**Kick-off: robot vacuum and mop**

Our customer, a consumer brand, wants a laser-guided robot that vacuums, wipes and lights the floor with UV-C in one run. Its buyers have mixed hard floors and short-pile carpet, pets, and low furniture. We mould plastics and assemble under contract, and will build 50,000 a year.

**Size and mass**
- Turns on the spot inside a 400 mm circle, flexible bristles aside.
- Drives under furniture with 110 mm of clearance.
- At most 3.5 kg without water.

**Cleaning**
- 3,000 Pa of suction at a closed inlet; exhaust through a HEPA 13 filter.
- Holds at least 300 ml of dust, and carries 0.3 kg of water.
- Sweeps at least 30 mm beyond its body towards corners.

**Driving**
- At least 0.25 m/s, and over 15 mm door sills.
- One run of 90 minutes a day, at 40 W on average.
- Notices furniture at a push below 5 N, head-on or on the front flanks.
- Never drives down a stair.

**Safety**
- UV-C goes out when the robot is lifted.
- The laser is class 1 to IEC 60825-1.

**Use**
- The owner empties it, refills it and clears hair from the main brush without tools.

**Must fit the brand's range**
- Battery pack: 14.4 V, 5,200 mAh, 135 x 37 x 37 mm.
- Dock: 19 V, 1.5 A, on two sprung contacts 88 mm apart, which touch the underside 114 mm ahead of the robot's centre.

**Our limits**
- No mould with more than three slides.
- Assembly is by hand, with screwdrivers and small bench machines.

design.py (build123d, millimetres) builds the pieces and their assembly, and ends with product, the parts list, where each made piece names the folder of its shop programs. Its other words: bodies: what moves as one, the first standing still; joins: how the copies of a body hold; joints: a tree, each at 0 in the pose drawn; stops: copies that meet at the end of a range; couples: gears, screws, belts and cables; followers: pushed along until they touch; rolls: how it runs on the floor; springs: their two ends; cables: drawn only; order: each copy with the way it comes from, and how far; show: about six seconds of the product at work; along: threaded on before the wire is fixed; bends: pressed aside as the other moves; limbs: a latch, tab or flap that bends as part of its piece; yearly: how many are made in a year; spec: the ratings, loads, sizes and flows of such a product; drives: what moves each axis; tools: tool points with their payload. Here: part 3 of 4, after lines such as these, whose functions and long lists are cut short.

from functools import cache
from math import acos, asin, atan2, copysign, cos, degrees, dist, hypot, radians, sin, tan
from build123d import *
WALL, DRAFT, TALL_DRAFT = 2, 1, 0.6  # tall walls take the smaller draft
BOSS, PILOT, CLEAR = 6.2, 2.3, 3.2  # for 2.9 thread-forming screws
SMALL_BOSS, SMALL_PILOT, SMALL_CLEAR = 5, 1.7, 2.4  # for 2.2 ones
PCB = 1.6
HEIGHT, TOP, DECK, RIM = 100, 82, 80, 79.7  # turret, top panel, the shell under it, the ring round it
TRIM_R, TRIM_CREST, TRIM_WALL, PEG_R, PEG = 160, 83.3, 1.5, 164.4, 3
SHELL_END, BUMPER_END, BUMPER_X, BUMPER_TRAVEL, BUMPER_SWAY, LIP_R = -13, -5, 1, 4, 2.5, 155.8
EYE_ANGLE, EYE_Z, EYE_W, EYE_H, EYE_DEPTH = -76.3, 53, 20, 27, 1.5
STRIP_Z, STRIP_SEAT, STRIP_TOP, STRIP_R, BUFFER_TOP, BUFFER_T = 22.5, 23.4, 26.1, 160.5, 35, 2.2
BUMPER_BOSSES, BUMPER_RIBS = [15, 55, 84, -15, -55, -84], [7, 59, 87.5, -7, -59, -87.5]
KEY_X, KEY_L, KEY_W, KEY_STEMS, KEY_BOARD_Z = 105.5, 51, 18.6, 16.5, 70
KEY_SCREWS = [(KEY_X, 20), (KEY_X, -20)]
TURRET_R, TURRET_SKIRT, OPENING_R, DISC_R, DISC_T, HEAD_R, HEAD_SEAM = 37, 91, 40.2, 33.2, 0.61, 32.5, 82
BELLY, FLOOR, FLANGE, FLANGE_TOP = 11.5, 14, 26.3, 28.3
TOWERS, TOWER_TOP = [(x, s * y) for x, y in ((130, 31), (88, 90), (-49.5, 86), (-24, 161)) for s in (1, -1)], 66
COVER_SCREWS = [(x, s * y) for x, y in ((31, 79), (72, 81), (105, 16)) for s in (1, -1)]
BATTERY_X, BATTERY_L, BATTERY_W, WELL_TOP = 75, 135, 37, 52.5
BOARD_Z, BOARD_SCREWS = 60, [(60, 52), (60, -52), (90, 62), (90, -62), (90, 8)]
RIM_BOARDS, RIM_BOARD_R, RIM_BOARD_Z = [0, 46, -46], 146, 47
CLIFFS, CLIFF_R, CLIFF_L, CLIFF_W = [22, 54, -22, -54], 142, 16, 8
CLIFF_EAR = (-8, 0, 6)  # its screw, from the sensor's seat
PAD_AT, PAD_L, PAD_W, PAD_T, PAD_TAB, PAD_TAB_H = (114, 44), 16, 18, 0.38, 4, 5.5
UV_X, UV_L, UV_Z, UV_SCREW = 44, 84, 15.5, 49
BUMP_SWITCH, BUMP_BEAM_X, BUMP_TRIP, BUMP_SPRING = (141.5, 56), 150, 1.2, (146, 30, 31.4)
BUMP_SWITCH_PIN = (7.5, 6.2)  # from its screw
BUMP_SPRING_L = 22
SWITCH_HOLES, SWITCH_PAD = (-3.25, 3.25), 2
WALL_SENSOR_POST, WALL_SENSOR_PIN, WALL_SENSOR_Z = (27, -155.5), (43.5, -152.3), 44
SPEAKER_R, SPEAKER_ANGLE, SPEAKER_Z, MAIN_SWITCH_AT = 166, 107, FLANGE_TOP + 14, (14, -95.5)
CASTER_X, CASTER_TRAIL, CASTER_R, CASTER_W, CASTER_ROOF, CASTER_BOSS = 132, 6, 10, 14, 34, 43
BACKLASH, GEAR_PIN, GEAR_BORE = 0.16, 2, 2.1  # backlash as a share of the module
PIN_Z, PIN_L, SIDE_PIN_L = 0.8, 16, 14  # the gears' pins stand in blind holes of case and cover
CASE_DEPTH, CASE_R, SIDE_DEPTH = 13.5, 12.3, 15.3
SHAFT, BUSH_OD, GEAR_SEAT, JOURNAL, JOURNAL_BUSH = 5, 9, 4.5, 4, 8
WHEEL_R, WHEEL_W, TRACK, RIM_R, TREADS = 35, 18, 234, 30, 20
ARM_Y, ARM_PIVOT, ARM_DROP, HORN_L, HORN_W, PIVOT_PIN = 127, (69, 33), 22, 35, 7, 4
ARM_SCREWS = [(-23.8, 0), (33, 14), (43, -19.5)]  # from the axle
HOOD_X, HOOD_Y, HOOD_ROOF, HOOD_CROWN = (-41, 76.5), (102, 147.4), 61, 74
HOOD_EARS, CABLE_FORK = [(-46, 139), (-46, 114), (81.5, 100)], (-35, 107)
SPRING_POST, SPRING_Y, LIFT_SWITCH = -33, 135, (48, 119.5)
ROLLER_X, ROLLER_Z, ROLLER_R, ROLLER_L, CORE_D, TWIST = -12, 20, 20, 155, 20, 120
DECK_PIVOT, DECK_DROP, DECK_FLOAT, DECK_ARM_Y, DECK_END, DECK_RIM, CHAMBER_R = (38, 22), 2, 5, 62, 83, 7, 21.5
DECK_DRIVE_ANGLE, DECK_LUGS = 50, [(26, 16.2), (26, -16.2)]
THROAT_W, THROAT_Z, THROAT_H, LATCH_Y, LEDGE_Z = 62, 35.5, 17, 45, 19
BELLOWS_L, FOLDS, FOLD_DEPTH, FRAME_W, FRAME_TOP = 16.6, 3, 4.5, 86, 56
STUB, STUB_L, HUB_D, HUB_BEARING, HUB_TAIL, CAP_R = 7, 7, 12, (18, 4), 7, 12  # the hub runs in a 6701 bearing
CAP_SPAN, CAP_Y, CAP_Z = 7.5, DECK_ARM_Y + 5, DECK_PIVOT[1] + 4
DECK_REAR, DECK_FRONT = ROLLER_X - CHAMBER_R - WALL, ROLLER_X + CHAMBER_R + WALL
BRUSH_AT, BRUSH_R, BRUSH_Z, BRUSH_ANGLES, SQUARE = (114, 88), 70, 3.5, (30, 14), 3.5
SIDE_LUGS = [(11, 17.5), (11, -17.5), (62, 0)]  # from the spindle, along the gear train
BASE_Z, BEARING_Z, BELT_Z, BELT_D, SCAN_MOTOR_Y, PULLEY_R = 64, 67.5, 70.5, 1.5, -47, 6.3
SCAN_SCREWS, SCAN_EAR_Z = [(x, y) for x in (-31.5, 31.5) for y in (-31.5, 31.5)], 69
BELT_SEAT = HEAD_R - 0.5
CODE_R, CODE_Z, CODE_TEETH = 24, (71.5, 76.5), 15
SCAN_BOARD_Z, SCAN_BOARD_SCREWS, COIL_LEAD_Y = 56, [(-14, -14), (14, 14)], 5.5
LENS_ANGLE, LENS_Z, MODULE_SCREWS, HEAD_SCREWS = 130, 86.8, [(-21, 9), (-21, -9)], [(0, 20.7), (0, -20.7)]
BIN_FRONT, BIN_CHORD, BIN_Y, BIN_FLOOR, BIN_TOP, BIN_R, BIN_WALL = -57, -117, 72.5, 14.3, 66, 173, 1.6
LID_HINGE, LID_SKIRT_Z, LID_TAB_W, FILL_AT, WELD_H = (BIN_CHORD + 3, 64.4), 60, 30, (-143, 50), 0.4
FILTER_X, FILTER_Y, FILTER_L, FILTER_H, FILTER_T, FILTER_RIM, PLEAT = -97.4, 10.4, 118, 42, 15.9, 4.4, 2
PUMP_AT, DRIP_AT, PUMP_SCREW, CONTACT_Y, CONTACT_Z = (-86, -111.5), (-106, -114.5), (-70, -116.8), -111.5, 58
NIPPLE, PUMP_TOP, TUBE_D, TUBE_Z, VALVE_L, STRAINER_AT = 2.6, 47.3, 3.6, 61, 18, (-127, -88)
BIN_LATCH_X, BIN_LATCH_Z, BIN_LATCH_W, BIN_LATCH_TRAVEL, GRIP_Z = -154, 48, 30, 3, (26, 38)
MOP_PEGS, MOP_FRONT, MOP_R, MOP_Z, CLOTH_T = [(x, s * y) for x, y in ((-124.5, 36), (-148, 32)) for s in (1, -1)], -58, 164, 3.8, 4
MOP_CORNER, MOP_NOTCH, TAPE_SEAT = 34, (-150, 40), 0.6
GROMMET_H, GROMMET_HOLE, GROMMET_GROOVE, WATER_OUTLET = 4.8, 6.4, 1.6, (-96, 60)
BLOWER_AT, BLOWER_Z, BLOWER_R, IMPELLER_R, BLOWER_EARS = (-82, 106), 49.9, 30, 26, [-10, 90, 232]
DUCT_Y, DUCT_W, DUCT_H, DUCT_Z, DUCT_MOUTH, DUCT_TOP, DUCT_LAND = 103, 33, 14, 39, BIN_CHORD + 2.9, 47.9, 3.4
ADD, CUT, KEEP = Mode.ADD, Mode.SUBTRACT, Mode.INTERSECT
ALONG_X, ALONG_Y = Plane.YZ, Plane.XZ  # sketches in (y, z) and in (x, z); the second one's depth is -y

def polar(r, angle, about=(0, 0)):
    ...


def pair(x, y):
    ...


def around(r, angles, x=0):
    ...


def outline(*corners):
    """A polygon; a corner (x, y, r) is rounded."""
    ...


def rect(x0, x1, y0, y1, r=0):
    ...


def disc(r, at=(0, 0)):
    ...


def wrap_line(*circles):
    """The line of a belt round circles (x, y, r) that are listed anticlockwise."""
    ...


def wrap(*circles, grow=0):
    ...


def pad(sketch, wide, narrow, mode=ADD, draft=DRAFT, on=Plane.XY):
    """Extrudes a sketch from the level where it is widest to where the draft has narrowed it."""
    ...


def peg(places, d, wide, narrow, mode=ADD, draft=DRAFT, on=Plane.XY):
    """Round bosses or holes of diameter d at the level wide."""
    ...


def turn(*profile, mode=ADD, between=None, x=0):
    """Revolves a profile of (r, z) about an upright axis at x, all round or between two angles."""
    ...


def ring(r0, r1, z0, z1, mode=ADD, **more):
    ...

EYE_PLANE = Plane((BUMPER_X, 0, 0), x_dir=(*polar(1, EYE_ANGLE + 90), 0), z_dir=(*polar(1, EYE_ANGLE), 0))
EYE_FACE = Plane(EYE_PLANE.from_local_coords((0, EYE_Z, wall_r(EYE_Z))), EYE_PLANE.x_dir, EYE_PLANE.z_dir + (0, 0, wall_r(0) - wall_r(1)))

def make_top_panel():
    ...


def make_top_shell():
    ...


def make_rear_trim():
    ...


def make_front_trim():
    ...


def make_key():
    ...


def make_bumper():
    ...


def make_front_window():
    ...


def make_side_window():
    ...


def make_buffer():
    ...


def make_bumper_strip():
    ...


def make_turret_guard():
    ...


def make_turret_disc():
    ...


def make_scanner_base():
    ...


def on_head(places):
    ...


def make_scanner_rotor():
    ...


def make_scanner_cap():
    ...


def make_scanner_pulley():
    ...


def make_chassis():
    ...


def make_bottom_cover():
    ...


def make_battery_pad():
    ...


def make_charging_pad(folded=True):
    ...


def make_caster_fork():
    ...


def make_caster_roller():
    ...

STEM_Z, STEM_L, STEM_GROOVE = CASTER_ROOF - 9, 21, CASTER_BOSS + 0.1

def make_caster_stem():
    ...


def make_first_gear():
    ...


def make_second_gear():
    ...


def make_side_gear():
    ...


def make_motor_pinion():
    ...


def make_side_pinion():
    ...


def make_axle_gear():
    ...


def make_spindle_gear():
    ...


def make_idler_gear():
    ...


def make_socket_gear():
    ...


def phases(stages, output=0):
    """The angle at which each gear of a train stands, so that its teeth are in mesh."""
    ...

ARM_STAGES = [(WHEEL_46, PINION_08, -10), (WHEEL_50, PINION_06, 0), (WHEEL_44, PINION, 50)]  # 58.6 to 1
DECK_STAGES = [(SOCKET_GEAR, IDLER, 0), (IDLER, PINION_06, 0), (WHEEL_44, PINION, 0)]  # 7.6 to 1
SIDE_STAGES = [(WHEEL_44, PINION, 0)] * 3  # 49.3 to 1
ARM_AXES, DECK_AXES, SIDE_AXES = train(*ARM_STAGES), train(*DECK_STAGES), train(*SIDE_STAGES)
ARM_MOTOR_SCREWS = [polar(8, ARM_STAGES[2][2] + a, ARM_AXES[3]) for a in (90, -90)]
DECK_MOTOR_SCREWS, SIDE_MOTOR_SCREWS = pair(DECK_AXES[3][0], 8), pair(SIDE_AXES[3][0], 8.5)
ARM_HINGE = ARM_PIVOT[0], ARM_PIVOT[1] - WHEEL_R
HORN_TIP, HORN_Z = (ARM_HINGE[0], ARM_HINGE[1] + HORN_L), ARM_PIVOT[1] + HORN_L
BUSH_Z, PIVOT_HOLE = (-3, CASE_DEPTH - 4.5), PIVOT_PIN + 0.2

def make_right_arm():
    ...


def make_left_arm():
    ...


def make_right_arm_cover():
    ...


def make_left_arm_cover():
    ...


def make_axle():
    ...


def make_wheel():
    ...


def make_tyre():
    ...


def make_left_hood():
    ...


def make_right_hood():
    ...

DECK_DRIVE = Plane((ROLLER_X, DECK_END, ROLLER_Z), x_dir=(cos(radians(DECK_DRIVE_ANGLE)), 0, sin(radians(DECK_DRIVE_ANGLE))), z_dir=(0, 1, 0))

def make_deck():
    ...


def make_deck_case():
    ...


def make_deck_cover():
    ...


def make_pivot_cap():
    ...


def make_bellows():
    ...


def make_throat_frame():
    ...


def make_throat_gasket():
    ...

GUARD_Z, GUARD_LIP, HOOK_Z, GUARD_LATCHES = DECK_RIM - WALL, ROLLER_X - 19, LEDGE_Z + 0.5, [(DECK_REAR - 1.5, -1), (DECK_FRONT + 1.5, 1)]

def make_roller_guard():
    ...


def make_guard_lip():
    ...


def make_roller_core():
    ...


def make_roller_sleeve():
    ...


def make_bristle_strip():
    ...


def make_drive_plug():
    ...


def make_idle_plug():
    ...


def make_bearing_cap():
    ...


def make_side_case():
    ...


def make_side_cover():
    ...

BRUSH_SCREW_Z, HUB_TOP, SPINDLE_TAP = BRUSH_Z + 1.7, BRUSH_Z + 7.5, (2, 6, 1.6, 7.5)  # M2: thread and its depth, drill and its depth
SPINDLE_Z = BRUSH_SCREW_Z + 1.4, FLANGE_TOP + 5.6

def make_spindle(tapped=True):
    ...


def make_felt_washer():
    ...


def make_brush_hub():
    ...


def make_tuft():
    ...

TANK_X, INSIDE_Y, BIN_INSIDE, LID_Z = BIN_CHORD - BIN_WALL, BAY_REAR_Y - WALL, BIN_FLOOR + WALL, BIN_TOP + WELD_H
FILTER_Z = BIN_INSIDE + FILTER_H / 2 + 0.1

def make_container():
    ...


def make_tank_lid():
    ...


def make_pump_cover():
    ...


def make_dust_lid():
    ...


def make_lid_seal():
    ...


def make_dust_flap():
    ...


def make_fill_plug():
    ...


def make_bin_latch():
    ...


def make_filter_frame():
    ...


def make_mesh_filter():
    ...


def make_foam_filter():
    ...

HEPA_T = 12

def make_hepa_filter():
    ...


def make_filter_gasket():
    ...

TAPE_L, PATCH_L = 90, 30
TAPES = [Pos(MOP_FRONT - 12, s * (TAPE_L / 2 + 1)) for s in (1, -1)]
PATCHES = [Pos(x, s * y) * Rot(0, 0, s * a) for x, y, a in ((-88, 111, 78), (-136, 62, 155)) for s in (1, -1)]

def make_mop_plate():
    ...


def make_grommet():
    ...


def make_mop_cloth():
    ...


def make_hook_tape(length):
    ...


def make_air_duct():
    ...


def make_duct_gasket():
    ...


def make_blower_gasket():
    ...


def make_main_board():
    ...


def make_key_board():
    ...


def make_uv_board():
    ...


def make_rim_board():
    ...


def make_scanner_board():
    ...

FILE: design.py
# ---- Bought parts. Motors: can diameter, length, boss diameter and height, shaft diameter and length, screw radius, thread
MOTOR_385, MOTOR_500, MOTOR_300 = (27.7, 37.8, 10, 2, 2.3, 12, 8, 2.5), (32, 19.5, 6.5, 1.2, 2, 9, 8.5, 2.5), (24.4, 12.3, 6, 1.2, 2, 8, 8.5, 2)
ENCODER_L, TAPPED, FLAT_FROM = 8, 3.8, 4.4


def make_motor(size, encoder=False):
    d, length, boss, boss_h, shaft, _, screws, thread = size
    cap = length / 7
    with BuildPart() as motor:
        turn((shaft / 2 + 0.02, boss_h), (boss / 2, boss_h), (boss / 2, 0), (d / 2, 0, 0.9), (d / 2, cap - length), (d / 2 - 0.5, cap - length), (d / 2 - 0.5, -length),
             (boss / 2, -length), (boss / 2, -length - 1.2), (0, -length - 1.2), (0, -boss_h - 1), (shaft / 2 + 0.02, -boss_h - 1))
        peg([(-screws, 0), (screws, 0)], thread, 0, -TAPPED, CUT, 0)
        if encoder:  # Hall board, the hood over its magnet disc, and its socket
            turn((0, -length), (d / 2 - 0.8, -length), (d / 2 - 0.8, -length - 2.5), (7, -length - 2.5), (7, -length - ENCODER_L), (0, -length - ENCODER_L))
            pad(rect(-5, 5, 7.5, 11.5), -length - 2, -length - ENCODER_L + 1, draft=0)
        else:
            pad(Compound([rect(x - 0.2, x + 0.2, -d / 20, d / 20) for x in (-d / 3, d / 3)]), -length, -length - 2.5 - 2.5 * (length > 30), draft=0)
    return motor.part


def make_motor_shaft(size):
    r, length, boss_h = size[4] / 2, size[5], size[3]
    with BuildPart() as shaft:
        turn((0, -boss_h - 0.9), (r, -boss_h - 0.9), (r, length - 0.2), (r - 0.2, length), (0, length))
        pad(rect(r - 0.3, r + 1, -r, r), FLAT_FROM, length, CUT, 0)
    return shaft.part


def make_screw(d, length, tapping=True):
    head, high = {2.9: (5.5, 2.4), 2.2: (4.2, 1.83), 1.8: (3.4, 1.49), 2.5: (5, 2.1), 2: (4, 1.6)}[d]
    tip = [(0.1 * d, -length), (d / 2, 0.8 * d - length)] if tapping else [(0.38 * d, -length), (d / 2, 0.12 * d - length)]
    with BuildPart() as screw:  # pan head with a cross recess
        turn((0, -length), *tip, (d / 2, 0), (head / 2, 0), (head / 2, high / 2), (head / 3, high), (0, high))
        with PolarLocations(0, 2, angular_range=180):
            pad(rect(-d / 2, d / 2, -d / 9, d / 9), high, high * 0.35, CUT, 0)
    return screw.part


def make_pin(d, length, ridges=None):
    with BuildPart() as pin:
        turn((0, 0), (0.4 * d, 0), (d / 2, d / 10), (d / 2, length - d / 10), (0.4 * d, length), (0, length))
        if ridges:  # they stand 0.1 proud and bite into the plastic; drawn as a plain band
            peg([(0, 0)], d + 0.04, *ridges, draft=0)
    return pin.part


def make_sleeve(bore, outside, length, edge=0.3):
    """A sintered bush or a bearing's ring."""
    with BuildPart() as sleeve:
        ring(bore / 2, outside / 2, 0, length)
        chamfer(sleeve.edges().filter_by(GeomType.CIRCLE), edge)
    return sleeve.part


def make_clip():
    with BuildPart() as clip:
        ring(2, 4.5, 0, 0.7)
        pad(outline((0, -1.7), (5, -2.6), (5, 2.6), (0, 1.7)), 0, 0.7, CUT, 0)
    return clip.part


def make_coil(wire, outer, length):
    with BuildPart() as coil:
        ring(outer / 2 - wire, outer / 2, 0, length)
    return coil.part


WHEEL_SPRING_L, LATCH_SPRING_L = ARM_PIVOT[0] - SPRING_POST - BOSS, LID_Z - 1.6 - GRIP_Z[1] - WALL


def make_wheel_spring():
    return make_coil(0.8, 6.2, WHEEL_SPRING_L)


def make_bumper_spring():
    return make_coil(0.5, 6, BUMP_SPRING_L)


def make_latch_spring():
    return make_coil(0.5, 5.6, LATCH_SPRING_L)


LEVER_HINGE, SWITCH_T, SWITCH_PINS = (-5.4, 5.3), 5.8, (-5.08, 0, 5.08)


def make_switch_case():
    with BuildPart() as case:
        pad(rect(-6.4, 6.4, -1.5, 5, 0.4), 0, SWITCH_T, draft=0)
        peg([(x, 0) for x in SWITCH_HOLES], 2, 0, SWITCH_T, CUT, 0)
        pad(rect(-2.75, -0.25, 2.2, 5), 2.05, 3.75, CUT, 0)  # the plunger's guide
        peg([LEVER_HINGE], 1.9, 0, SWITCH_T, draft=0)
        peg([LEVER_HINGE], 2, 1.2, 4.6, CUT, 0)
        peg([LEVER_HINGE], 0.9, 0, SWITCH_T, CUT, 0)
        pad(Compound([rect(x - 0.25, x + 0.25, -5, -1.5) for x in SWITCH_PINS]), 2.3, 3.5, draft=0)
    return case.part


def make_switch_lever():
    with BuildPart() as lever:
        with Locations(Location((*LEVER_HINGE, 0), 12.5)):
            pad(disc(0.6), 1.3, 4.5, draft=0)
            pad(disc(0.4), 0.1, SWITCH_T - 0.1, draft=0)
            pad(rect(0, 10.8, -0.15, 0.15), 1.3, 4.5, draft=0)
        peg([(-1.5, SWITCH_T / 2)], 1.6, -4, -6.06, draft=0, on=ALONG_Y)
    return lever.part


def make_bumper_switch():
    beam = BUMP_BEAM_X - BUMP_SWITCH[0]
    with BuildPart() as switch:  # a light beam across an 8 mm slot, which is wide enough for the bumper's sway
        pad(rect(-3.5, beam + 2.5, -8.3, 8.3, 1), 0, 6, draft=0)
        pad(rect(beam - 4, beam + 3, -4, 4), 0, 6, CUT, 0)
        pad(rect(-3.5, 3.2, -3.2, 3.2), WALL, 6, CUT, 0)
        peg([(0, 0)], CLEAR, 0, WALL, CUT, 0)
        peg([BUMP_SWITCH_PIN], 2, 0, -1.8, draft=0)
    return switch.part


def make_angle_gate():
    with BuildPart() as gate:
        pad(rect(-4, 4, -2, 2), 0, CODE_Z[1] - BASE_Z - WALL - 0.5, draft=0)
        pad(rect(-1.5, 1.5, -2, 2), 3, 12, CUT, 0)
        pad(rect(-3, 3, -1.5, 1.5), 0, -WALL, draft=0)
    return gate.part


def make_main_switch():
    with BuildPart() as housing:
        pad(rect(-7.5, 7.5, -5.25, 5.25, 1), 0, 1.5, draft=0)
        pad(rect(-6.6, 6.6, -4.1, 4.1), 0, -10.5, draft=0)
        for s in (1, -1):  # snap wedges
            pad(outline((s * 6.55, -2.35), (s * 7.3, -2.9), (s * 6.55, -7.3)), -1.9, 1.9, draft=0, on=ALONG_Y)
        pad(rect(-5.6, 5.6, -3.4, 3.4), 1.5, -4, CUT, 0)
        peg([(0, 0.75)], 1.3, -3.85, 3.85, CUT, 0, ALONG_Y)
        pad(Compound([rect(x - 0.4, x + 0.4, -1.4, 1.4) for x in (0, 5)]), -10.5, -16.5, draft=0)
    return housing.part


def make_main_rocker():
    with BuildPart() as rocker:
        pad(outline((0, 1.05), (5, 3.1), (5.4, -0.2), (-4.8, -2.2), (-5.4, 1.05)), -3.25, 3.25, draft=0, on=ALONG_Y)
        peg([(0, 0.75)], 1.2, -3.8, 3.8, draft=0, on=ALONG_Y)
    return rocker.part


def make_speaker():
    with BuildPart() as speaker:
        turn((0, -1.2), (4.9, -2), (11.2, -0.6), (12, -0.6), (12, 0), (14, 0), (14, -1.1), (11.7, -1.1), (11.4, -3.1), (6.75, -3.1), (6.75, -5, 0.5), (0, -5))
    return speaker.part


def make_battery():
    r, pitch = 9.3, BATTERY_W - 18.6
    with BuildPart() as pack:  # eight 18650 cells and their protection board, in shrink wrap
        pad(rect(-pitch / 2 - 5, pitch / 2 + 5, -pitch / 2 - 5, pitch / 2 + 5), -BATTERY_L / 2 + 1, BATTERY_L / 2 - 1, draft=0, on=ALONG_Y)
        for s in (1, -1):
            peg([(i * pitch / 2, j * pitch / 2) for i in (1, -1) for j in (1, -1)], 2 * r, s * 0.6, s * BATTERY_L / 2, draft=0, on=ALONG_Y)
    return pack.part


def make_blower():
    r = BLOWER_R
    with BuildPart() as blower:
        turn((0, 26.5), (5, 26.5), (5, 25), (15, 25, 1), (15, 16), (r, 16, 3), (r, 0, 3), (0, 0))
        pad(rect(9, r - 0.5, 0, 40), 1, 15, draft=0)  # tangential outlet
        with Locations(*around(r + 4, BLOWER_EARS)):
            pad(wrap((0, 0, 3.5), (-6, 0, 3.5)), 0, 2, draft=0)
            pad(disc(3.4), 0, DUCT_TOP - BLOWER_Z, draft=0)
            pad(disc(CLEAR / 2), 2, -3, CUT, 0)
        turn((0, -1), (12, -1), (12, 1.5), (r - 1.5, 1.5, 1.5), (r - 1.5, 14.5, 1.5), (1.52, 14.5), (1.52, 24), (0, 24), mode=CUT)
        pad(rect(10.5, r - 2, 0, 41), 2.5, 13.5, CUT, 0)
        pad(rect(-21, -14, -5, 5), 16, 21, draft=0)  # the driver's socket
    return blower.part


def make_impeller():
    r = IMPELLER_R  # at 26,000 rpm its tips run at 71 m/s, which gives 3300 Pa at a pressure number of 0.55
    with BuildPart() as impeller:
        turn((0, 8), (3, 9), (5, 12), (r, 12), (r, 13.2), (1.5, 13.2), (1.5, 23.8), (0, 23.8))
        turn((11, 2), (12, 2), (13, 3.5), (r, 5), (r, 6), (12.5, 4.6), (11, 3))
        with PolarLocations(0, 9):
            pad(outline((13, 0), (20, -5), (r - 2.4, -10.4), (r - 1.9, -9.8), (20.6, -4.5), (13.5, 0.6)), 12.5, 4.4, draft=0)
    return impeller.part


def make_pump():
    with BuildPart() as pump:
        turn((0, 0), (6, 0, 0.5), (6, 20), (6.6, 20), (6.6, 31, 1), (0, 31))
        peg(pair(0, 3), NIPPLE, 31, 36, draft=0)
        peg(pair(0, 3), 1.2, 36, 31, CUT, 0)
    return pump.part


def water_tube(*corners):
    with BuildPart() as tube:
        with BuildLine() as line:
            FilletPolyline(*corners, radius=6)
        with BuildSketch(Plane.XY.offset(corners[0][2])):
            with Locations(corners[0][:2]):
                Circle(TUBE_D / 2)
                Circle(NIPPLE / 2 - 0.1, mode=CUT)
        sweep(path=line.wire())
    return tube.part


def make_suction_tube():
    x, y = PUMP_AT[0], PUMP_AT[1] + 3
    return water_tube((x, y, PUMP_TOP), (x, y, TUBE_Z), (STRAINER_AT[0], y, TUBE_Z), (*STRAINER_AT, TUBE_Z), (*STRAINER_AT, BIN_INSIDE + 4.5))


def make_strainer():
    with BuildPart() as strainer:  # a cup with a mesh across its open foot
        turn((3.5, 0), (4.5, 0), (4.5, 4, 1), (NIPPLE / 2, 4), (NIPPLE / 2, 9), (0.7, 9), (0.7, 3), (3.5, 3))
    return strainer.part


def make_check_valve():
    with BuildPart() as valve:  # its spring holds 3 kPa, five times the head of a full tank, so the tank can't siphon out
        turn((NIPPLE / 2 + 0.05, 0), (2.6, 0), (2.6, 5), (3.8, 6), (3.8, VALVE_L - 1), (2.8, VALVE_L), (NIPPLE / 2, VALVE_L), (NIPPLE / 2, VALVE_L + 5), (0.7, VALVE_L + 5), (0.7, 5.5), (NIPPLE / 2 + 0.05, 5.5))
    return valve.part


def make_drip_tube():
    x, y = PUMP_AT[0], PUMP_AT[1] - 3
    return water_tube((x, y, PUMP_TOP), (x, y, TUBE_Z), (*DRIP_AT, TUBE_Z), (*DRIP_AT, BIN_INSIDE + VALVE_L))


def make_contact_block(pins):
    """One half of the pump's plug, stepped for the wall that it sits in; the other half lies toward -x."""
    with BuildPart() as block:
        pad(rect(0, 2.2, -5.95, 5.95), 0, 8, draft=0)
        pad(rect(2.2, 3.7, -7.5, 7.5), 0, 8, draft=0)
        peg([(-3, 4), (3, 4)], 2 if pins else 4, 0, -0.4 if pins else -0.1, draft=0, on=ALONG_X)
    return block.part


def make_cliff_sensor():
    with BuildPart() as sensor:
        pad(rect(-CLIFF_W / 2, CLIFF_W / 2, -CLIFF_L / 2, CLIFF_L / 2, 0.5), 0, 8, draft=0)
        peg(pair(0, 3.6), 4.6, 0, -1.5, draft=8)  # emitter and receiver
        pad(rect(-2, 2, -4, 4), 8, 11, draft=0)
        x, y, z = CLIFF_EAR
        pad(wrap((x, y, 2.6), (-3, y, 2.6)), z, z + WALL, draft=0)
        peg([(x, y)], SMALL_CLEAR, z, z + WALL, CUT, 0)
    return sensor.part


def make_wall_sensor():
    x, y = WALL_SENSOR_POST
    with BuildPart() as sensor:
        pad(rect(-8, 8, WALL_SENSOR_Z, EYE_Z + 6, 1), 155, 161, draft=0, on=EYE_PLANE)
        pad(rect(-6, 6, EYE_Z - 3, EYE_Z + 3, 1), 161, 165.8, draft=0, on=EYE_PLANE)  # emitter and receiver look through tunnels, out of the window's glare
        peg([(-3.5, EYE_Z), (3.5, EYE_Z)], 3, 165.8, 160, CUT, 0, EYE_PLANE)
        pad(wrap((x, y, 3.5), (x + 6, y + 1, 3)), WALL_SENSOR_Z, WALL_SENSOR_Z + WALL, draft=0)
        peg([(x, y)], CLEAR, WALL_SENSOR_Z, WALL_SENSOR_Z + WALL, CUT, 0)
        peg([WALL_SENSOR_PIN], 2.1, WALL_SENSOR_Z, WALL_SENSOR_Z + 3, CUT, 0)
    return sensor.part


def make_ranging_module():
    z = LENS_Z - HEAD_SEAM + 0.3
    with BuildPart() as module:  # laser and line camera on their board
        pad(rect(-25, 14, -14.5, 14.5, 4), 0, PCB, draft=0)
        peg(MODULE_SCREWS, SMALL_CLEAR, 0, PCB, CUT, 0)
        pad(rect(0, 14, -14, 14, 1), 1.6, 10, draft=0)
        peg([(-9, z)], 6, 14, 27, draft=0, on=ALONG_X)
        peg([(8, z)], 8.5, 14, 27, draft=0, on=ALONG_X)
        peg([(-9, z), (8, z)], 3.5, 27, 25, CUT, 0, ALONG_X)
        peg([(0, 0)], 3, 0, -5, draft=0)  # its LED sends the ranges down the hollow axis to the scanner board
    return module.part


def make_link_coil(length):
    with BuildPart() as coil:
        ring(2.5, 7.5, 0, length)
    return coil.part


def make_belt():
    line = wrap_line((0, 0, BELT_SEAT + BELT_D / 2), (0, SCAN_MOTOR_Y, PULLEY_R))
    with BuildPart() as belt:
        sweep(Plane(line @ 0, z_dir=line % 0) * disc(BELT_D / 2), line)
    return belt.part


def make_quartz_window():
    with BuildPart() as pane:
        pad(rect(-6, 6, -UV_L / 2 - 2, UV_L / 2 + 2), 0, 1, draft=0)
    return pane.part


# ---- Places
SIDES = (1, -1)  # left, right
FLIP = Rot(180, 0, 0)
ARM_PHASE, DECK_PHASE, SIDE_PHASE = phases(ARM_STAGES), phases(DECK_STAGES), phases(SIDE_STAGES)
REARWARD = Rot(0, TALL_DRAFT - 90, 0) * Rot(0, 0, 90)  # on a drafted wall: z points to the rear, y down
THROAT_AT = Pos(DECK_REAR, 0, THROAT_Z) * REARWARD
FILTER_AT = Pos(FILTER_X - FILTER_T, FILTER_Y, BIN_INSIDE) * Rot(0, -TALL_DRAFT, 0) * Pos(FILTER_T, 0, FILTER_Z - BIN_INSIDE) * Rot(0, -90, 0) * Rot(0, 0, 90)  # it leans with the wall's draft
FLAP_AT = Pos(BIN_FRONT - WALL - (BIN_TOP - THROAT_Z) * tan(radians(TALL_DRAFT)), 0, THROAT_Z) * REARWARD
SPEAKER_AT = Pos(*polar(SPEAKER_R, SPEAKER_ANGLE), SPEAKER_Z) * Rot(0, 0, SPEAKER_ANGLE) * Rot(0, 90, 0)


def arm_place(side):
    return Pos(0, side * ARM_Y, WHEEL_R) * Rot(90, 0, 0)


def on_arms(places, z=0, angle=0, flip=False):
    """The same places on the left and on the right arm, z measured outward."""
    return [arm_place(s) * Pos(*p) * Rot(0, 0, angle) * Rot(180 * (s > 0), 0, 0) * Pos(0, 0, z) * Rot(180 * flip, 0, 0) for s in SIDES for p in places]


def on_deck(places, z=0, angle=0, flip=False):
    return [DECK_DRIVE.location * Pos(*p, z) * Rot(0, 0, angle) * Rot(180 * flip, 0, 0) for p in places]


def on_roller(y=0, angle=0, flip=False):
    return on_deck([(0, 0)], y - DECK_END, angle, flip)[0]


def on_side_drives(places, z=0, angle=0, flip=False):
    return [Pos(BRUSH_AT[0], s * BRUSH_AT[1], FLANGE_TOP) * Rot(0, 0, -90 * s) * Pos(*p, z) * Rot(0, 0, angle) * Rot(180 * flip, 0, 0) for s in SIDES for p in places]


def on_brushes(angles):
    return [Pos(BRUSH_AT[0], s * BRUSH_AT[1]) * Rot(0, 0, start + a) for s, start in zip(SIDES, BRUSH_ANGLES) for a in angles]


def level(places, z, flip=False):
    return [Pos(p[0], p[1], z) * Rot(180 * flip, 0, 0) for p in places]


def switch_place(x, y, z, tip):
    """A microswitch on its side with the lever toward +x, and the lever's tip toward +y or -y."""
    return Pos(x, y, z + SWITCH_PAD + SWITCH_T * (tip > 0)) * Rot(0, 0, 90 * tip) * Rot(180 * (tip > 0), 0, 0)


LIFT_SWITCHES = [switch_place(LIFT_SWITCH[0], s * LIFT_SWITCH[1], HOOD_ROOF, s) for s in SIDES]
ON_HEAD = Pos(0, 0, HEAD_SEAM - 0.3) * Rot(0, 0, LENS_ANGLE)
WHEEL_MOTORS = [on_arms(ARM_AXES[3:], 0, ARM_STAGES[2][2] + 90 * s)[s < 0] for s in SIDES]
SIDE_MOTORS = on_side_drives(SIDE_AXES[3:], SIDE_DEPTH + WALL, 90, True)
ROLLER_MOTOR_AT = on_deck(DECK_AXES[3:], 0, 90)[0]
SCAN_MOTOR_AT = Pos(0, SCAN_MOTOR_Y, BASE_Z) * Rot(0, 0, 90)


def on_switches(at, foot):
    return level([(at[0], s * at[1] + dy) for s in SIDES for dy in SWITCH_HOLES], foot + SWITCH_PAD + SWITCH_T)


def copies(piece, places):
    return [place * piece for place in places]


if __name__ == "__main__":
    screw, short_screw, long_screw, small_screw = make_screw(2.9, 9.5), make_screw(2.9, 8), make_screw(2.9, 13), make_screw(2.2, 6.5)
    motor_screw, gear_pin, pinion, first_gear = make_screw(2.5, 5, False), make_pin(GEAR_PIN, PIN_L), make_motor_pinion(), make_first_gear()
    side_gear, shaft_385 = make_side_gear(), make_motor_shaft(MOTOR_385)
    assembly = Compound(children=[
        make_chassis(),  # Chassis-1
        make_top_shell(),  # Top shell-1
        make_top_panel(),  # Top panel-1
        make_rear_trim(),  # Rear trim-1
        make_key(),  # Key-1
        Pos(0, 0, KEY_BOARD_Z) * make_key_board(),  # Key board-1
        *copies(short_screw, level(KEY_SCREWS, KEY_BOARD_Z, True)),  # Key board screw
        *copies(long_screw, level(TOWERS, TOWER_TOP - WALL, True)),  # Shell screw
        make_bottom_cover(),  # Bottom cover-1
        *copies(screw, level(COVER_SCREWS, 13.2, True)),  # Cover screw
        Pos(UV_X, 0, BELLY - 1) * make_quartz_window(),  # Quartz window-1
        Pos(UV_X, 0, UV_Z + PCB) * FLIP * make_uv_board(),  # UV board-1
        *copies(small_screw, level(pair(UV_X, UV_SCREW), UV_Z + PCB)),  # UV board screw
        Pos(BATTERY_X, 0, WELL_TOP - WALL - BATTERY_W / 2 - 0.05) * make_battery(),  # Battery-1
        Pos(BATTERY_X, 0, BELLY) * make_battery_pad(),  # Battery pad-1
        Pos(0, 0, BOARD_Z) * make_main_board(),  # Main board-1
        *copies(screw, level(BOARD_SCREWS, BOARD_Z + PCB)),  # Main board screw
        *copies(make_rim_board(), [Pos(0, 0, RIM_BOARD_Z) * p for p in around(RIM_BOARD_R, RIM_BOARDS)]),  # Rim board
        *copies(screw, level([polar(RIM_BOARD_R, a) for a in RIM_BOARDS], RIM_BOARD_Z + PCB)),  # Rim board screw
        make_wall_sensor(),  # Wall sensor-1
        Pos(*WALL_SENSOR_POST, WALL_SENSOR_Z + WALL) * screw,  # Wall sensor screw-1
        *copies(make_cliff_sensor(), [Pos(0, 0, FLOOR) * p for p in around(CLIFF_R, CLIFFS)]),  # Cliff sensor
        *copies(small_screw, [Pos(0, 0, FLOOR + WALL) * p * Pos(*CLIFF_EAR) for p in around(CLIFF_R, CLIFFS)]),  # Cliff sensor screw
        *copies(make_charging_pad(), level(pair(*PAD_AT), BELLY - PAD_T)),  # Charging pad
        SPEAKER_AT * make_speaker(),  # Speaker-1
        Pos(*MAIN_SWITCH_AT, BELLY) * FLIP * make_main_switch(),  # Main switch-1
        Pos(*MAIN_SWITCH_AT, BELLY) * FLIP * make_main_rocker(),  # Main rocker-1

        make_bumper(),  # Bumper-1
        make_front_trim(),  # Front trim-1
        make_front_window(),  # Front window-1
        EYE_FACE.offset(-EYE_DEPTH).location * make_side_window(),  # Side window-1
        make_buffer(),  # Buffer-1
        make_bumper_strip(),  # Bumper strip-1
        *copies(screw, level([polar(PEG_R, a, (BUMPER_X, 0)) for a in BUMPER_BOSSES], STRIP_SEAT, True)),  # Strip screw
        *copies(make_bumper_spring(), [Pos(BUMP_SPRING[0], s * BUMP_SPRING[1], BUMP_SPRING[2]) * Rot(0, 90, 0) for s in SIDES]),  # Bumper spring
        *copies(make_bumper_switch(), level(pair(*BUMP_SWITCH), FLANGE_TOP)),  # Bumper switch
        *copies(screw, level(pair(*BUMP_SWITCH), FLANGE_TOP + WALL)),  # Bumper switch screw

        make_turret_guard(),  # Turret guard-1
        Pos(0, 0, HEIGHT - DISC_T) * make_turret_disc(),  # Turret disc-1
        make_scanner_base(),  # Scanner base-1
        *copies(long_screw, level(SCAN_SCREWS, BASE_Z, True)),  # Scanner screw
        Pos(0, 0, BEARING_Z) * make_sleeve(20, 23.8, 7),  # Scanner bearing inner ring-1
        Pos(0, 0, BEARING_Z) * make_sleeve(24.3, 32, 7),  # Scanner bearing outer ring-1
        make_scanner_rotor(),  # Scanner rotor-1
        make_scanner_cap(),  # Scanner cap-1
        *copies(small_screw, level(on_head(HEAD_SCREWS), HEAD_SEAM - 0.3 - WALL, True)),  # Scanner cap screw
        ON_HEAD * make_ranging_module(),  # Ranging module-1
        *copies(small_screw, [ON_HEAD * p for p in level(MODULE_SCREWS, PCB)]),  # Ranging module screw
        Pos(0, 0, BASE_Z + WALL) * make_link_coil(8),  # Fixed link coil-1
        Pos(0, 0, HEAD_SEAM - 7.3) * make_link_coil(5),  # Turning link coil-1
        Pos(CODE_R, 0, BASE_Z + WALL) * make_angle_gate(),  # Angle gate-1
        Pos(0, 0, SCAN_BOARD_Z) * make_scanner_board(),  # Scanner board-1
        *copies(small_screw, level(SCAN_BOARD_SCREWS, SCAN_BOARD_Z, True)),  # Scanner board screw
        SCAN_MOTOR_AT * make_motor(MOTOR_300),  # Scanner motor-1
        Pos(0, SCAN_MOTOR_Y, BASE_Z) * make_motor_shaft(MOTOR_300),  # Scanner motor shaft-1
        *copies(make_screw(2, 4, False), [SCAN_MOTOR_AT * Pos(s * MOTOR_300[6], 0, WALL) for s in SIDES]),  # Scanner motor screw
        Pos(0, SCAN_MOTOR_Y, BELT_Z) * make_scanner_pulley(),  # Scanner pulley-1
        Pos(0, 0, BELT_Z) * make_belt(),  # Scanner belt-1

        make_left_hood(),  # Left hood-1
        make_right_hood(),  # Right hood-1
        *copies(screw, level([(x, s * y) for s in SIDES for x, y in HOOD_EARS], FLANGE_TOP + WALL)),  # Hood screw
        *copies(make_pin(PIVOT_PIN, 45, (15, 30)), on_arms([ARM_HINGE], HOOD_Y[0] + 0.2 - ARM_Y)),  # Arm pin
        *copies(make_wheel_spring(), [Pos(SPRING_POST + BOSS / 2, s * SPRING_Y, HORN_Z) * Rot(0, 90, 0) for s in SIDES]),  # Wheel spring
        *copies(short_screw, level(pair(SPRING_POST, SPRING_Y), HORN_Z + 1) + on_arms([HORN_TIP], SPRING_Y - ARM_Y + 1)),  # Spring anchor screw
        *copies(make_switch_case(), LIFT_SWITCHES),  # Lift switch
        *copies(make_switch_lever(), LIFT_SWITCHES),  # Lift switch lever
        *copies(make_screw(1.8, 9.5), on_switches(LIFT_SWITCH, HOOD_ROOF)),  # Lift switch screw
        arm_place(1) * make_left_arm(),  # Left arm-1
        arm_place(-1) * make_right_arm(),  # Right arm-1
        arm_place(1) * make_left_arm_cover(),  # Left arm cover-1
        arm_place(-1) * make_right_arm_cover(),  # Right arm cover-1
        *copies(small_screw, on_arms(ARM_SCREWS, CASE_DEPTH + WALL)),  # Arm screw
        *copies(make_sleeve(SHAFT, BUSH_OD, 5), on_arms([(0, 0)], BUSH_Z[0])),  # Axle bush
        *copies(make_sleeve(JOURNAL, JOURNAL_BUSH, 4), on_arms([(0, 0)], BUSH_Z[1])),  # Outer axle bush
        *copies(gear_pin, on_arms(ARM_AXES[1:3], PIN_Z)),  # Arm gear pin
        *copies(make_motor(MOTOR_385, True), WHEEL_MOTORS),  # Wheel motor
        *copies(shaft_385, on_arms(ARM_AXES[3:], 0, ARM_PHASE[3])),  # Wheel motor shaft
        *copies(motor_screw, on_arms(ARM_MOTOR_SCREWS, WALL)),  # Wheel motor screw
        *copies(pinion, on_arms(ARM_AXES[3:], 4.4, ARM_PHASE[3]) + on_deck(DECK_AXES[3:], 4.4, DECK_PHASE[3])),  # Motor pinion
        *copies(first_gear, on_arms(ARM_AXES[2:3], 0, ARM_PHASE[2]) + on_deck(DECK_AXES[2:3], 0, DECK_PHASE[2])),  # First gear
        *copies(make_second_gear(), on_arms(ARM_AXES[1:2], 0, ARM_PHASE[1])),  # Second gear
        *copies(make_axle_gear(), on_arms([(0, 0)])),  # Axle gear
        *copies(make_axle(), on_arms([(0, 0)])),  # Axle
        *copies(make_wheel(), on_arms([(0, 0)], TRACK / 2 - ARM_Y)),  # Wheel
        *copies(make_tyre(), on_arms([(0, 0)], TRACK / 2 - ARM_Y)),  # Tyre

        Pos(CASTER_X, 0) * make_caster_fork(),  # Caster fork-1
        Pos(CASTER_X, 0, STEM_Z) * make_caster_stem(),  # Caster stem-1
        Pos(CASTER_X, 0, STEM_GROOVE + 0.02) * make_clip(),  # Caster clip-1
        Pos(CASTER_X - CASTER_TRAIL, 9, CASTER_R) * Rot(90, 0, 0) * make_pin(3, 18),  # Caster pin-1

        Pos(CASTER_X - CASTER_TRAIL, 0, CASTER_R) * Rot(90, 0, 0) * make_caster_roller(),  # Caster roller-1

        make_deck(),  # Deck-1
        *copies(make_pivot_cap(), level(pair(DECK_PIVOT[0], CAP_Y), CAP_Z)),  # Pivot cap
        *copies(screw, level(pair(DECK_PIVOT[0] + CAP_SPAN, CAP_Y), CAP_Z + WALL)),  # Pivot cap screw
        THROAT_AT * make_bellows(),  # Bellows-1
        THROAT_AT * Pos(0, 0, BELLOWS_L) * make_throat_frame(),  # Throat frame-1
        THROAT_AT * Pos(0, 0, BELLOWS_L + WALL) * make_throat_gasket(),  # Throat gasket-1
        make_roller_guard(),  # Roller guard-1
        Pos(GUARD_LIP, 0) * ALONG_X.location * make_guard_lip(),  # Guard lip-1
        DECK_DRIVE.location * make_deck_case(),  # Deck gear case-1
        DECK_DRIVE.location * make_deck_cover(),  # Deck gear cover-1
        *copies(small_screw, on_deck(DECK_LUGS, CASE_DEPTH + WALL) + on_deck(DECK_LUGS, -2.2, flip=True)),  # Deck screw
        *copies(gear_pin, on_deck(DECK_AXES[1:3], PIN_Z)),  # Deck gear pin
        ROLLER_MOTOR_AT * make_motor(MOTOR_385),  # Roller motor-1
        on_deck(DECK_AXES[3:], 0, DECK_PHASE[3])[0] * shaft_385,  # Roller motor shaft-1
        *copies(motor_screw, on_deck(DECK_MOTOR_SCREWS, WALL)),  # Roller motor screw
        on_deck(DECK_AXES[1:2], 0, DECK_PHASE[1])[0] * make_idler_gear(),  # Idler gear-1
        DECK_DRIVE.location * make_socket_gear(),  # Socket gear-1
        on_deck([(0, 0)], WALL)[0] * make_sleeve(HUB_D, 13.8, HUB_BEARING[1], 0.2),  # Hub bearing inner ring-1
        on_deck([(0, 0)], WALL)[0] * make_sleeve(14.2, *HUB_BEARING, 0.2),  # Hub bearing outer ring-1
        on_roller() * make_roller_core(),  # Roller core-1
        on_roller() * make_roller_sleeve(),  # Roller sleeve-1
        *copies(make_bristle_strip(), [on_roller(0, a) for a in (90, 270)]),  # Bristle strip
        on_roller(ROLLER_L / 2) * make_drive_plug(),  # Drive plug-1
        on_roller(-ROLLER_L / 2, flip=True) * make_idle_plug(),  # Idle plug-1
        on_roller(7 - ROLLER_L / 2, flip=True) * make_pin(3, 14, (0.3, 7)),  # Roller pin-1
        Pos(ROLLER_X, -ROLLER_L / 2 - 1.8, ROLLER_Z) * Rot(90, 0, 0) * make_bearing_cap(),  # Bearing cap-1
        on_roller(-ROLLER_L / 2 - 1.8, flip=True) * make_sleeve(3, 6, 4),  # Roller bush-1

        *copies(make_side_case(), on_side_drives([(0, 0)])),  # Side gear case
        *copies(make_side_cover(), on_side_drives([(0, 0)])),  # Side gear cover
        *copies(make_screw(2.9, 25), on_side_drives(SIDE_LUGS, SIDE_DEPTH + WALL)),  # Side drive screw
        *copies(make_sleeve(SHAFT, BUSH_OD, 8), on_side_drives([(0, 0)], -6)),  # Spindle bush
        *copies(make_pin(GEAR_PIN, SIDE_PIN_L), on_side_drives(SIDE_AXES[1:3], PIN_Z)),  # Side gear pin
        *copies(make_motor(MOTOR_500), SIDE_MOTORS),  # Side motor
        *copies(make_motor_shaft(MOTOR_500), on_side_drives(SIDE_AXES[3:], SIDE_DEPTH + WALL, SIDE_PHASE[3], True)),  # Side motor shaft
        *copies(motor_screw, on_side_drives(SIDE_MOTOR_SCREWS, SIDE_DEPTH, flip=True)),  # Side motor screw
        *copies(make_side_pinion(), on_side_drives(SIDE_AXES[3:], 9.3, SIDE_PHASE[3])),  # Side pinion
        *copies(side_gear, on_side_drives(SIDE_AXES[1:2], 0, SIDE_PHASE[1]) + on_side_drives(SIDE_AXES[2:3], 3.5, SIDE_PHASE[2])),  # Side gear
        *copies(make_spindle_gear(), on_side_drives([(0, 0)])),  # Spindle gear
        *copies(make_spindle(), on_brushes([0])),  # Spindle
        *copies(make_felt_washer(), on_side_drives([(0, 0)], -9)),  # Felt washer
        *copies(make_screw(2, 6, False), level(pair(*BRUSH_AT), BRUSH_SCREW_Z, True)),  # Brush screw
        *copies(make_brush_hub(), on_brushes([0])),  # Brush hub
        *copies(make_tuft(), on_brushes([0, 120, 240])),  # Tuft

        make_air_duct(),  # Air duct-1
        Pos(DUCT_MOUTH, DUCT_Y, DUCT_Z) * Rot(0, -90, 0) * Rot(0, 0, 90) * make_duct_gasket(),  # Duct gasket-1
        Pos(*BLOWER_AT, DUCT_TOP) * make_blower_gasket(),  # Blower gasket-1
        Pos(*BLOWER_AT, BLOWER_Z) * make_blower(),  # Blower-1
        Pos(*BLOWER_AT, BLOWER_Z) * make_impeller(),  # Impeller-1
        *copies(long_screw, level([polar(BLOWER_R + 4, a, BLOWER_AT) for a in BLOWER_EARS], BLOWER_Z + 2)),  # Blower screw
        Pos(BIN_FRONT + 0.5, CONTACT_Y, CONTACT_Z) * make_contact_block(True),  # Pump contact pins-1

        make_container(),  # Container-1
        make_tank_lid(),  # Tank lid-1
        make_dust_lid(),  # Dust lid-1
        Pos(0, 0, LID_SKIRT_Z + 0.2) * make_lid_seal(),  # Lid seal-1
        FLAP_AT * make_dust_flap(),  # Dust flap-1
        Pos(*FILL_AT, BIN_TOP + WALL) * FLIP * make_fill_plug(),  # Fill plug-1
        make_bin_latch(),  # Container latch-1
        Pos(BIN_LATCH_X, 0, GRIP_Z[1] + WALL) * make_latch_spring(),  # Latch spring-1
        FILTER_AT * make_filter_frame(),  # Filter frame-1
        FILTER_AT * Pos(0, 0, 1.4) * make_mesh_filter(),  # Mesh filter-1
        FILTER_AT * Pos(0, 0, 1.9) * make_foam_filter(),  # Foam filter-1
        FILTER_AT * Pos(0, 0, FILTER_T - HEPA_T) * make_hepa_filter(),  # HEPA filter-1
        FILTER_AT * Pos(0, 0, FILTER_T) * make_filter_gasket(),  # Filter gasket-1
        Pos(*PUMP_AT, BIN_INSIDE) * make_pump(),  # Water pump-1
        make_suction_tube(),  # Suction tube-1
        make_drip_tube(),  # Drip tube-1
        Pos(*STRAINER_AT, BIN_INSIDE + 0.5) * make_strainer(),  # Strainer-1
        Pos(*DRIP_AT, BIN_INSIDE) * make_check_valve(),  # Check valve-1
        make_pump_cover(),  # Pump cover-1
        Pos(*PUMP_SCREW, CONTACT_Z + 0.7) * small_screw,  # Pump cover screw-1
        Pos(BIN_FRONT, CONTACT_Y, CONTACT_Z) * Rot(0, 0, 180) * make_contact_block(False),  # Pump contact pads-1
        make_mop_plate(),  # Mop plate-1
        *copies(make_grommet(), level(MOP_PEGS, BIN_FLOOR - GROMMET_H)),  # Mop grommet
        *copies(make_hook_tape(TAPE_L), [Pos(0, 0, MOP_Z + TAPE_SEAT - 1) * p for p in TAPES]),  # Hook tape
        *copies(make_hook_tape(PATCH_L), [Pos(0, 0, MOP_Z + TAPE_SEAT - 1) * p for p in PATCHES]),  # Hook patch
        make_mop_cloth(),  # Mop cloth-1
    ])


# ---- The product
WHITE, BLACK, GREY, SILVER, TURQUOISE, NATURAL, SMOKE = "#f6f6f6 plastic", "#1e1e20 plastic", "#48484a plastic", "silver paint", "#10b2d2 plastic", "#eeeadc plastic", "#55585c plastic"
ABS, POM = "ABS", "acetal (POM)"
X, Y, Z = [1, 0, 0], [0, 1, 0], [0, 0, 1]
HANDS = [(1, "left", 1), (2, "right", -1)]  # copy number, name, side


def made(name, material, finish, **more):
    return {name: {"folder": name.lower().replace(" ", "_"), "material": material, "finish": finish, **more}}


def bought(names, what, **more):
    return {name: {"bought": what, **more} for name in names.split(", ")}


def motor(name, what, size, grams):
    holes = [{"male": False, "d": size[7], "pitch": 0.45 if size[7] > 2 else 0.4, "from": [s * size[6], 0, 0], "to": [s * size[6], 0, -TAPPED]} for s in SIDES]
    return bought(name, what, material="steel", finish="zinc steel", grams=grams, threads=holes) | bought(f"{name} shaft", what, material="steel", finish="steel", grams=round(size[4] ** 2 * (size[5] + size[3] + 0.9) / 163, 2))


def some(name, *numbers):
    return [f"{name}-{n}" for n in numbers]


def every(name, count):
    return some(name, *range(1, count + 1))


def share(name, hand, count):
    """The copies of a piece that belong to the left or the right side, count on each."""
    return some(name, *range((hand - 1) * count + 1, hand * count + 1))


def point(place, *local):
    return list((place * Pos(*local)).position)


def hinge(name, on, at, axis, **more):
    return {"name": name, "type": "hinge", "on": on, "moves": name, "at": at, "axis": axis, **more}


def meshes(joints, gears, stages):
    """The couples of a gear train, from its output back to the motor."""
    return [{"follows": joints[k + 1], "drive": joints[k], "ratio": -driven[1] / driver[1], "between": [gears[k + 1], gears[k]]} for k, (driven, driver, _) in enumerate(stages)]


def put(names, way=Z, travel=40, **more):
    return {"put": [names] if isinstance(names, str) else names, "from": way, "travel": travel, **more}


def first(names):
    return {"put": [names] if isinstance(names, str) else names}


def group(name, *steps):
    return {"group": name, "steps": list(steps)}


def back(way):
    return [-v for v in way]


DOWN = back(Z)
pieces = (
    made("Chassis", ABS, BLACK) | made("Top shell", ABS, WHITE) | made("Top panel", "PC", "#efefef plastic") | made("Bottom cover", ABS, BLACK)
    | made("Rear trim", ABS, SILVER) | made("Front trim", ABS, SILVER) | made("Key", "PC", "#9a9a9c paint") | made("Bumper", ABS, WHITE) | made("Bumper strip", ABS, GREY)
    | made("Front window", "PC", "#0c0c0e plastic") | made("Side window", "PC", "#1c1c1e plastic") | made("Buffer", "rubber EPDM", "#505052 rubber")
    | made("Turret guard", ABS, SILVER) | made("Turret disc", "aluminium 5052-H32", "aluminium") | made("Scanner base", ABS, BLACK) | made("Scanner rotor", ABS, TURQUOISE)
    | made("Scanner cap", ABS, TURQUOISE) | made("Scanner pulley", POM, NATURAL) | made("Charging pad", "brass C260", "nickel", set=True)
    | made("Left hood", ABS, BLACK) | made("Right hood", ABS, BLACK) | made("Left arm", "PC-ABS", GREY) | made("Right arm", "PC-ABS", GREY)
    | made("Left arm cover", "PC-ABS", GREY) | made("Right arm cover", "PC-ABS", GREY) | made("Wheel", ABS, BLACK) | made("Tyre", "TPE", "#38383a rubber")
    | made("Motor pinion", POM, NATURAL) | made("First gear", "PA6", NATURAL) | made("Second gear", POM, NATURAL) | made("Axle gear", "PA6", NATURAL)
    | made("Idler gear", POM, NATURAL) | made("Socket gear", "PA6", NATURAL) | made("Side pinion", "PA6", NATURAL) | made("Side gear", POM, NATURAL) | made("Spindle gear", "PA6", NATURAL)
    | made("Axle", "cold-heading steel C10C", "nickel") | made("Caster stem", "cold-heading steel C10C", "nickel")
    | made("Spindle", "cold-heading steel C10C", "nickel", threads=[{"male": False, "d": SPINDLE_TAP[0], "pitch": 0.4, "from": [0, 0, SPINDLE_Z[0]], "to": [0, 0, SPINDLE_Z[0] + SPINDLE_TAP[1]]}])
    | made("Caster fork", POM, BLACK) | made("Caster roller", "PA6", BLACK) | made("Deck", ABS, GREY) | made("Pivot cap", POM, BLACK) | made("Bellows", "silicone", "black rubber")
    | made("Roller guard", ABS, GREY) | made("Guard lip", "rubber EPDM", "black rubber") | made("Deck gear case", POM, GREY) | made("Deck gear cover", POM, GREY)
    | made("Roller core", ABS, TURQUOISE) | made("Roller sleeve", "rubber EPDM", "#10b2d2 rubber") | made("Drive plug", ABS, TURQUOISE) | made("Idle plug", ABS, TURQUOISE)
    | made("Bearing cap", POM, NATURAL) | made("Side gear case", ABS, GREY) | made("Side gear cover", ABS, GREY) | made("Felt washer", "felt", "grey felt") | made("Brush hub", "PA6", TURQUOISE)
    | made("Throat frame", ABS, BLACK) | made("Throat gasket", "foam", "black foam") | made("Dust flap", "rubber NBR", "black rubber") | made("Pump cover", "PC", SMOKE)
    | made("Air duct", ABS, BLACK) | made("Duct gasket", "foam", "black foam") | made("Blower gasket", "foam", "black foam")
    | made("Filter gasket", "foam", "black foam") | made("Battery pad", "foam", "black foam") | made("Lid seal", "rubber EPDM", "black rubber")
    | made("Container", "PC", SMOKE) | made("Tank lid", "PC", SMOKE) | made("Dust lid", "PC", SMOKE) | made("Fill plug", "silicone", "#10b2d2 rubber") | made("Container latch", POM, TURQUOISE)
    | made("Filter frame", ABS, WHITE) | made("Mesh filter", "fabric", "white fabric") | made("Foam filter", "foam", "black foam") | made("Mop plate", ABS, GREY)
    | made("Mop cloth", "felt", "#8c9094 felt")  # non-woven microfibre
    | made("Wheel spring", "spring steel", "steel") | made("Bumper spring", "spring steel", "steel") | made("Latch spring", "stainless steel 304", "stainless steel")
    | made("Main board", "FR4", "green") | made("Key board", "FR4", "green") | made("UV board", "FR4", "white") | made("Rim board", "FR4", "green") | made("Scanner board", "FR4", "green")
    | bought("Cover screw, Main board screw, Rim board screw, Wall sensor screw, Strip screw, Hood screw, Pivot cap screw, Bumper switch screw", "TAPPING 2.9x9.5")
    | bought("Shell screw, Scanner screw, Blower screw", "TAPPING 2.9x13") | bought("Key board screw, Spring anchor screw", "TAPPING 2.9x8") | bought("Side drive screw", "TAPPING 2.9x25")
    | bought("UV board screw, Cliff sensor screw, Ranging module screw, Scanner cap screw, Scanner board screw, Pump cover screw, Arm screw, Deck screw", "TAPPING 2.2x6.5") | bought("Lift switch screw", "TAPPING 1.8x9.5")
    | bought("Wheel motor screw, Roller motor screw, Side motor screw", "ISO7045 M2.5x5") | bought("Scanner motor screw", "ISO7045 M2x4") | bought("Brush screw", "ISO7045 M2x6")  # all with a patch of thread lock
    | bought("Arm gear pin, Deck gear pin", "ISO2338 2x16") | bought("Side gear pin", "ISO2338 2x14") | bought("Caster clip", "DIN6799 4") | bought("Caster pin", "ISO2338 3x18")
    | bought("Arm pin", "steel pin 4 x 45, knurled in its middle third", material="steel", finish="steel", grams=4.4)
    | bought("Roller pin", "steel pin 3 x 14, knurled on half its length", material="steel", finish="steel", grams=0.8)
    | bought("Mop grommet", "rubber grommet, bore 4, for a 6.4 hole in a 1.6 panel", material="rubber EPDM", finish="black rubber", grams=0.25)
    | bought("Check valve", "spring check valve for water, opens at 3 kPa, 2.6 barb and socket", material="PP", finish=NATURAL, grams=0.7)
    | bought("Strainer", "suction strainer 9 mm with a 2.6 barb, 100 mesh", material="PP", finish=NATURAL, grams=0.2)
    | bought("Scanner bearing inner ring, Scanner bearing outer ring", "BEARING 6804")
    | bought("Hub bearing inner ring", "sealed ball bearing 6701-2RS, 12 x 18 x 4", material="steel", finish="steel", grams=1.1)
    | bought("Hub bearing outer ring", "sealed ball bearing 6701-2RS, 12 x 18 x 4", material="steel", finish="steel", grams=2)
    | bought("Axle bush", "sintered bronze bush 5 x 9 x 5, knurled outside", material="sintered bronze", finish="bronze", grams=1.45)  # the bushes' ridges bite 0.1 into their seats; drawn plain
    | bought("Outer axle bush", "sintered bronze bush 4 x 8 x 4, knurled outside", material="sintered bronze", finish="bronze", grams=1)
    | bought("Spindle bush", "sintered bronze bush 5 x 9 x 8, knurled outside", material="sintered bronze", finish="bronze", grams=2.3)
    | bought("Roller bush", "sintered bronze bush 3 x 6 x 4, knurled outside", material="sintered bronze", finish="bronze", grams=0.55)
    | motor("Wheel motor", "small brushed DC motor 385, 12 V, 9500 rpm, with Hall encoder", MOTOR_385, 82)
    | motor("Roller motor", "small brushed DC motor 385, 12 V, 9500 rpm", MOTOR_385, 75)
    | motor("Side motor", "small brushed DC motor 500, 12 V, 5600 rpm", MOTOR_500, 45)
    | motor("Scanner motor", "small brushed DC motor 300, 6 V, 5000 rpm", MOTOR_300, 22)
    | bought("Blower", "brushless blower motor 14.4 V 25 W in its volute, 26000 rpm, 3300 Pa, with driver and speed output", material="PA6-GF30", finish=BLACK, grams=105)
    | bought("Impeller", "brushless blower motor 14.4 V 25 W in its volute, 26000 rpm, 3300 Pa, with driver and speed output", material="PA6-GF30", finish=NATURAL, grams=30)
    | bought("Battery", "lithium-ion pack 14.4 V 5200 mAh, 8 x 18650, with protection board and thermistor", material="steel", finish="#2a62c8 plastic", grams=400)
    | bought("Lift switch", "lever microswitch 12.8 x 5.8, changeover, 3 A, solder pins", material="pbt", finish="black plastic", grams=0.5)
    | bought("Bumper switch", "slotted optical switch 3.3 V, 8 mm gap, three leads", material="PC", finish=BLACK, grams=1.2)
    | bought("Angle gate", "slotted optical sensor, 3 mm gap, three leads", material="PC", finish=BLACK, grams=0.3)
    | bought("Lift switch lever", "lever microswitch 12.8 x 5.8, changeover, 3 A, solder pins", material="stainless steel 301", finish="stainless steel", grams=0.1)
    | bought("Main switch", "snap-in rocker switch KCD11, 1-pole, 6 A 125 V", material="pa66", finish="black plastic", grams=1.4)
    | bought("Main rocker", "snap-in rocker switch KCD11, 1-pole, 6 A 125 V", material="pa66", finish="black plastic", grams=0.5)
    | bought("Speaker", "loudspeaker 28 mm, 8 ohm, 1 W", material="steel", finish="zinc steel", grams=5.5)
    | bought("Cliff sensor", "infrared reflective sensor module 3.3 V in a PC case", material="PC", finish=BLACK, grams=2)
    | bought("Wall sensor", "time-of-flight distance sensor module 3.3 V", material="PC", finish=BLACK, grams=3)
    | bought("Ranging module", "laser triangulation ranging module, class 1, 5 V 0.7 W, 8 m, with rectifier and infrared data LED", material="PC", finish=BLACK, grams=18)
    | bought("Fixed link coil", "rotary transformer 5 V 1 W, 200 kHz, two windings in ferrite pots", material="ferrite", finish="copper", grams=5)
    | bought("Turning link coil", "rotary transformer 5 V 1 W, 200 kHz, two windings in ferrite pots", material="ferrite", finish="copper", grams=3)
    | bought("Scanner belt", "round drive belt 1.5 mm, endless, 215 long", material="rubber NBR", finish="black rubber", grams=0.5)
    | bought("Water pump", "micro diaphragm water pump 5 V 0.5 W, in an ABS case", material=ABS, finish=NATURAL, grams=14)
    | bought("Suction tube", "soft polyurethane tube 2.4 x 3.6, 106 long", material="TPU", finish="white rubber", grams=0.7, tube=TUBE_D)
    | bought("Drip tube", "soft polyurethane tube 2.4 x 3.6, 55 long", material="TPU", finish="white rubber", grams=0.35, tube=TUBE_D)
    | bought("Pump contact pins", "spring pin connector, 2-pole, 1 A, 2 mm stroke", material="pbt", finish=BLACK, grams=1)  # its pins stand at half their stroke
    | bought("Pump contact pads", "pad connector for spring pins, 2-pole, 1 A", material="pbt", finish=BLACK, grams=1)
    | bought("Quartz window", "quartz glass pane 88 x 12 x 1", material="glass", finish="clear", grams=2.3)
    | bought("HEPA filter", "pleated HEPA 13 filter element 115 x 39 x 12", material="paper", finish="white", grams=9)
    | bought("Tuft", "nylon bristle tuft, 57 long", material="nylon", finish="#77777a plastic", grams=0.4, flexible=True)
    | bought("Bristle strip", "spiral nylon strip brush, 149 long", material="nylon", finish=BLACK, grams=3, flexible=True)
    | bought("Hook tape", "self-adhesive hook-and-loop tape 20 x 90", material="nylon", finish="black", grams=0.8)
    | bought("Hook patch", "self-adhesive hook-and-loop tape 20 x 30", material="nylon", finish="black", grams=0.3)
)

HOOKS = every("Hook tape", 2) + every("Hook patch", 4)
bodies = {
    "chassis": ["Chassis-1"],
    "bumper": ["Bumper-1", "Front trim-1", "Front window-1", "Side window-1", "Buffer-1", "Bumper strip-1", *every("Strip screw", 6)],
    "main rocker": ["Main rocker-1"],
    "scanner": ["Scanner rotor-1", "Scanner cap-1", "Scanner bearing outer ring-1", "Ranging module-1", *every("Ranging module screw", 2), *every("Scanner cap screw", 2), "Turning link coil-1"],
    "scanner motor": ["Scanner motor shaft-1", "Scanner pulley-1"],
    "caster swivel": ["Caster fork-1", "Caster stem-1", "Caster clip-1", "Caster pin-1"],
    "caster roller": ["Caster roller-1"],
    "deck": ["Deck-1", "Bellows-1", "Roller guard-1", "Guard lip-1", "Deck gear case-1", "Deck gear cover-1", *every("Deck screw", 4), *every("Deck gear pin", 2),
             "Roller motor-1", *every("Roller motor screw", 2), "Bearing cap-1", "Roller bush-1", "Hub bearing outer ring-1"],
    "roller": ["Roller core-1", "Roller sleeve-1", *every("Bristle strip", 2), "Drive plug-1", "Idle plug-1", "Roller pin-1", "Socket gear-1", "Hub bearing inner ring-1"],
    "roller idler": ["Idler gear-1"],
    "roller first gear": ["First gear-3"],
    "roller motor": ["Roller motor shaft-1", "Motor pinion-3"],
    "blower": ["Impeller-1"],
    "container": ["Container-1", "Tank lid-1", "Fill plug-1", "Latch spring-1", "Filter frame-1", "Mesh filter-1", "Foam filter-1", "HEPA filter-1", "Filter gasket-1", "Water pump-1",
                  "Suction tube-1", "Strainer-1", "Drip tube-1", "Check valve-1", "Pump contact pads-1", "Pump cover-1", "Pump cover screw-1", "Dust flap-1",
                  *every("Mop grommet", 4), "Mop plate-1", *HOOKS, "Mop cloth-1"],
    "container latch": ["Container latch-1"],
    "dust lid": ["Dust lid-1", "Lid seal-1"],
}
ROLLER_JOINTS = ["roller", "roller idler", "roller first gear", "roller motor"]
LID_OPEN, BIN_OUT, KEY_PRESS, FLAP_OPEN = 109, 135, 1.9, 70
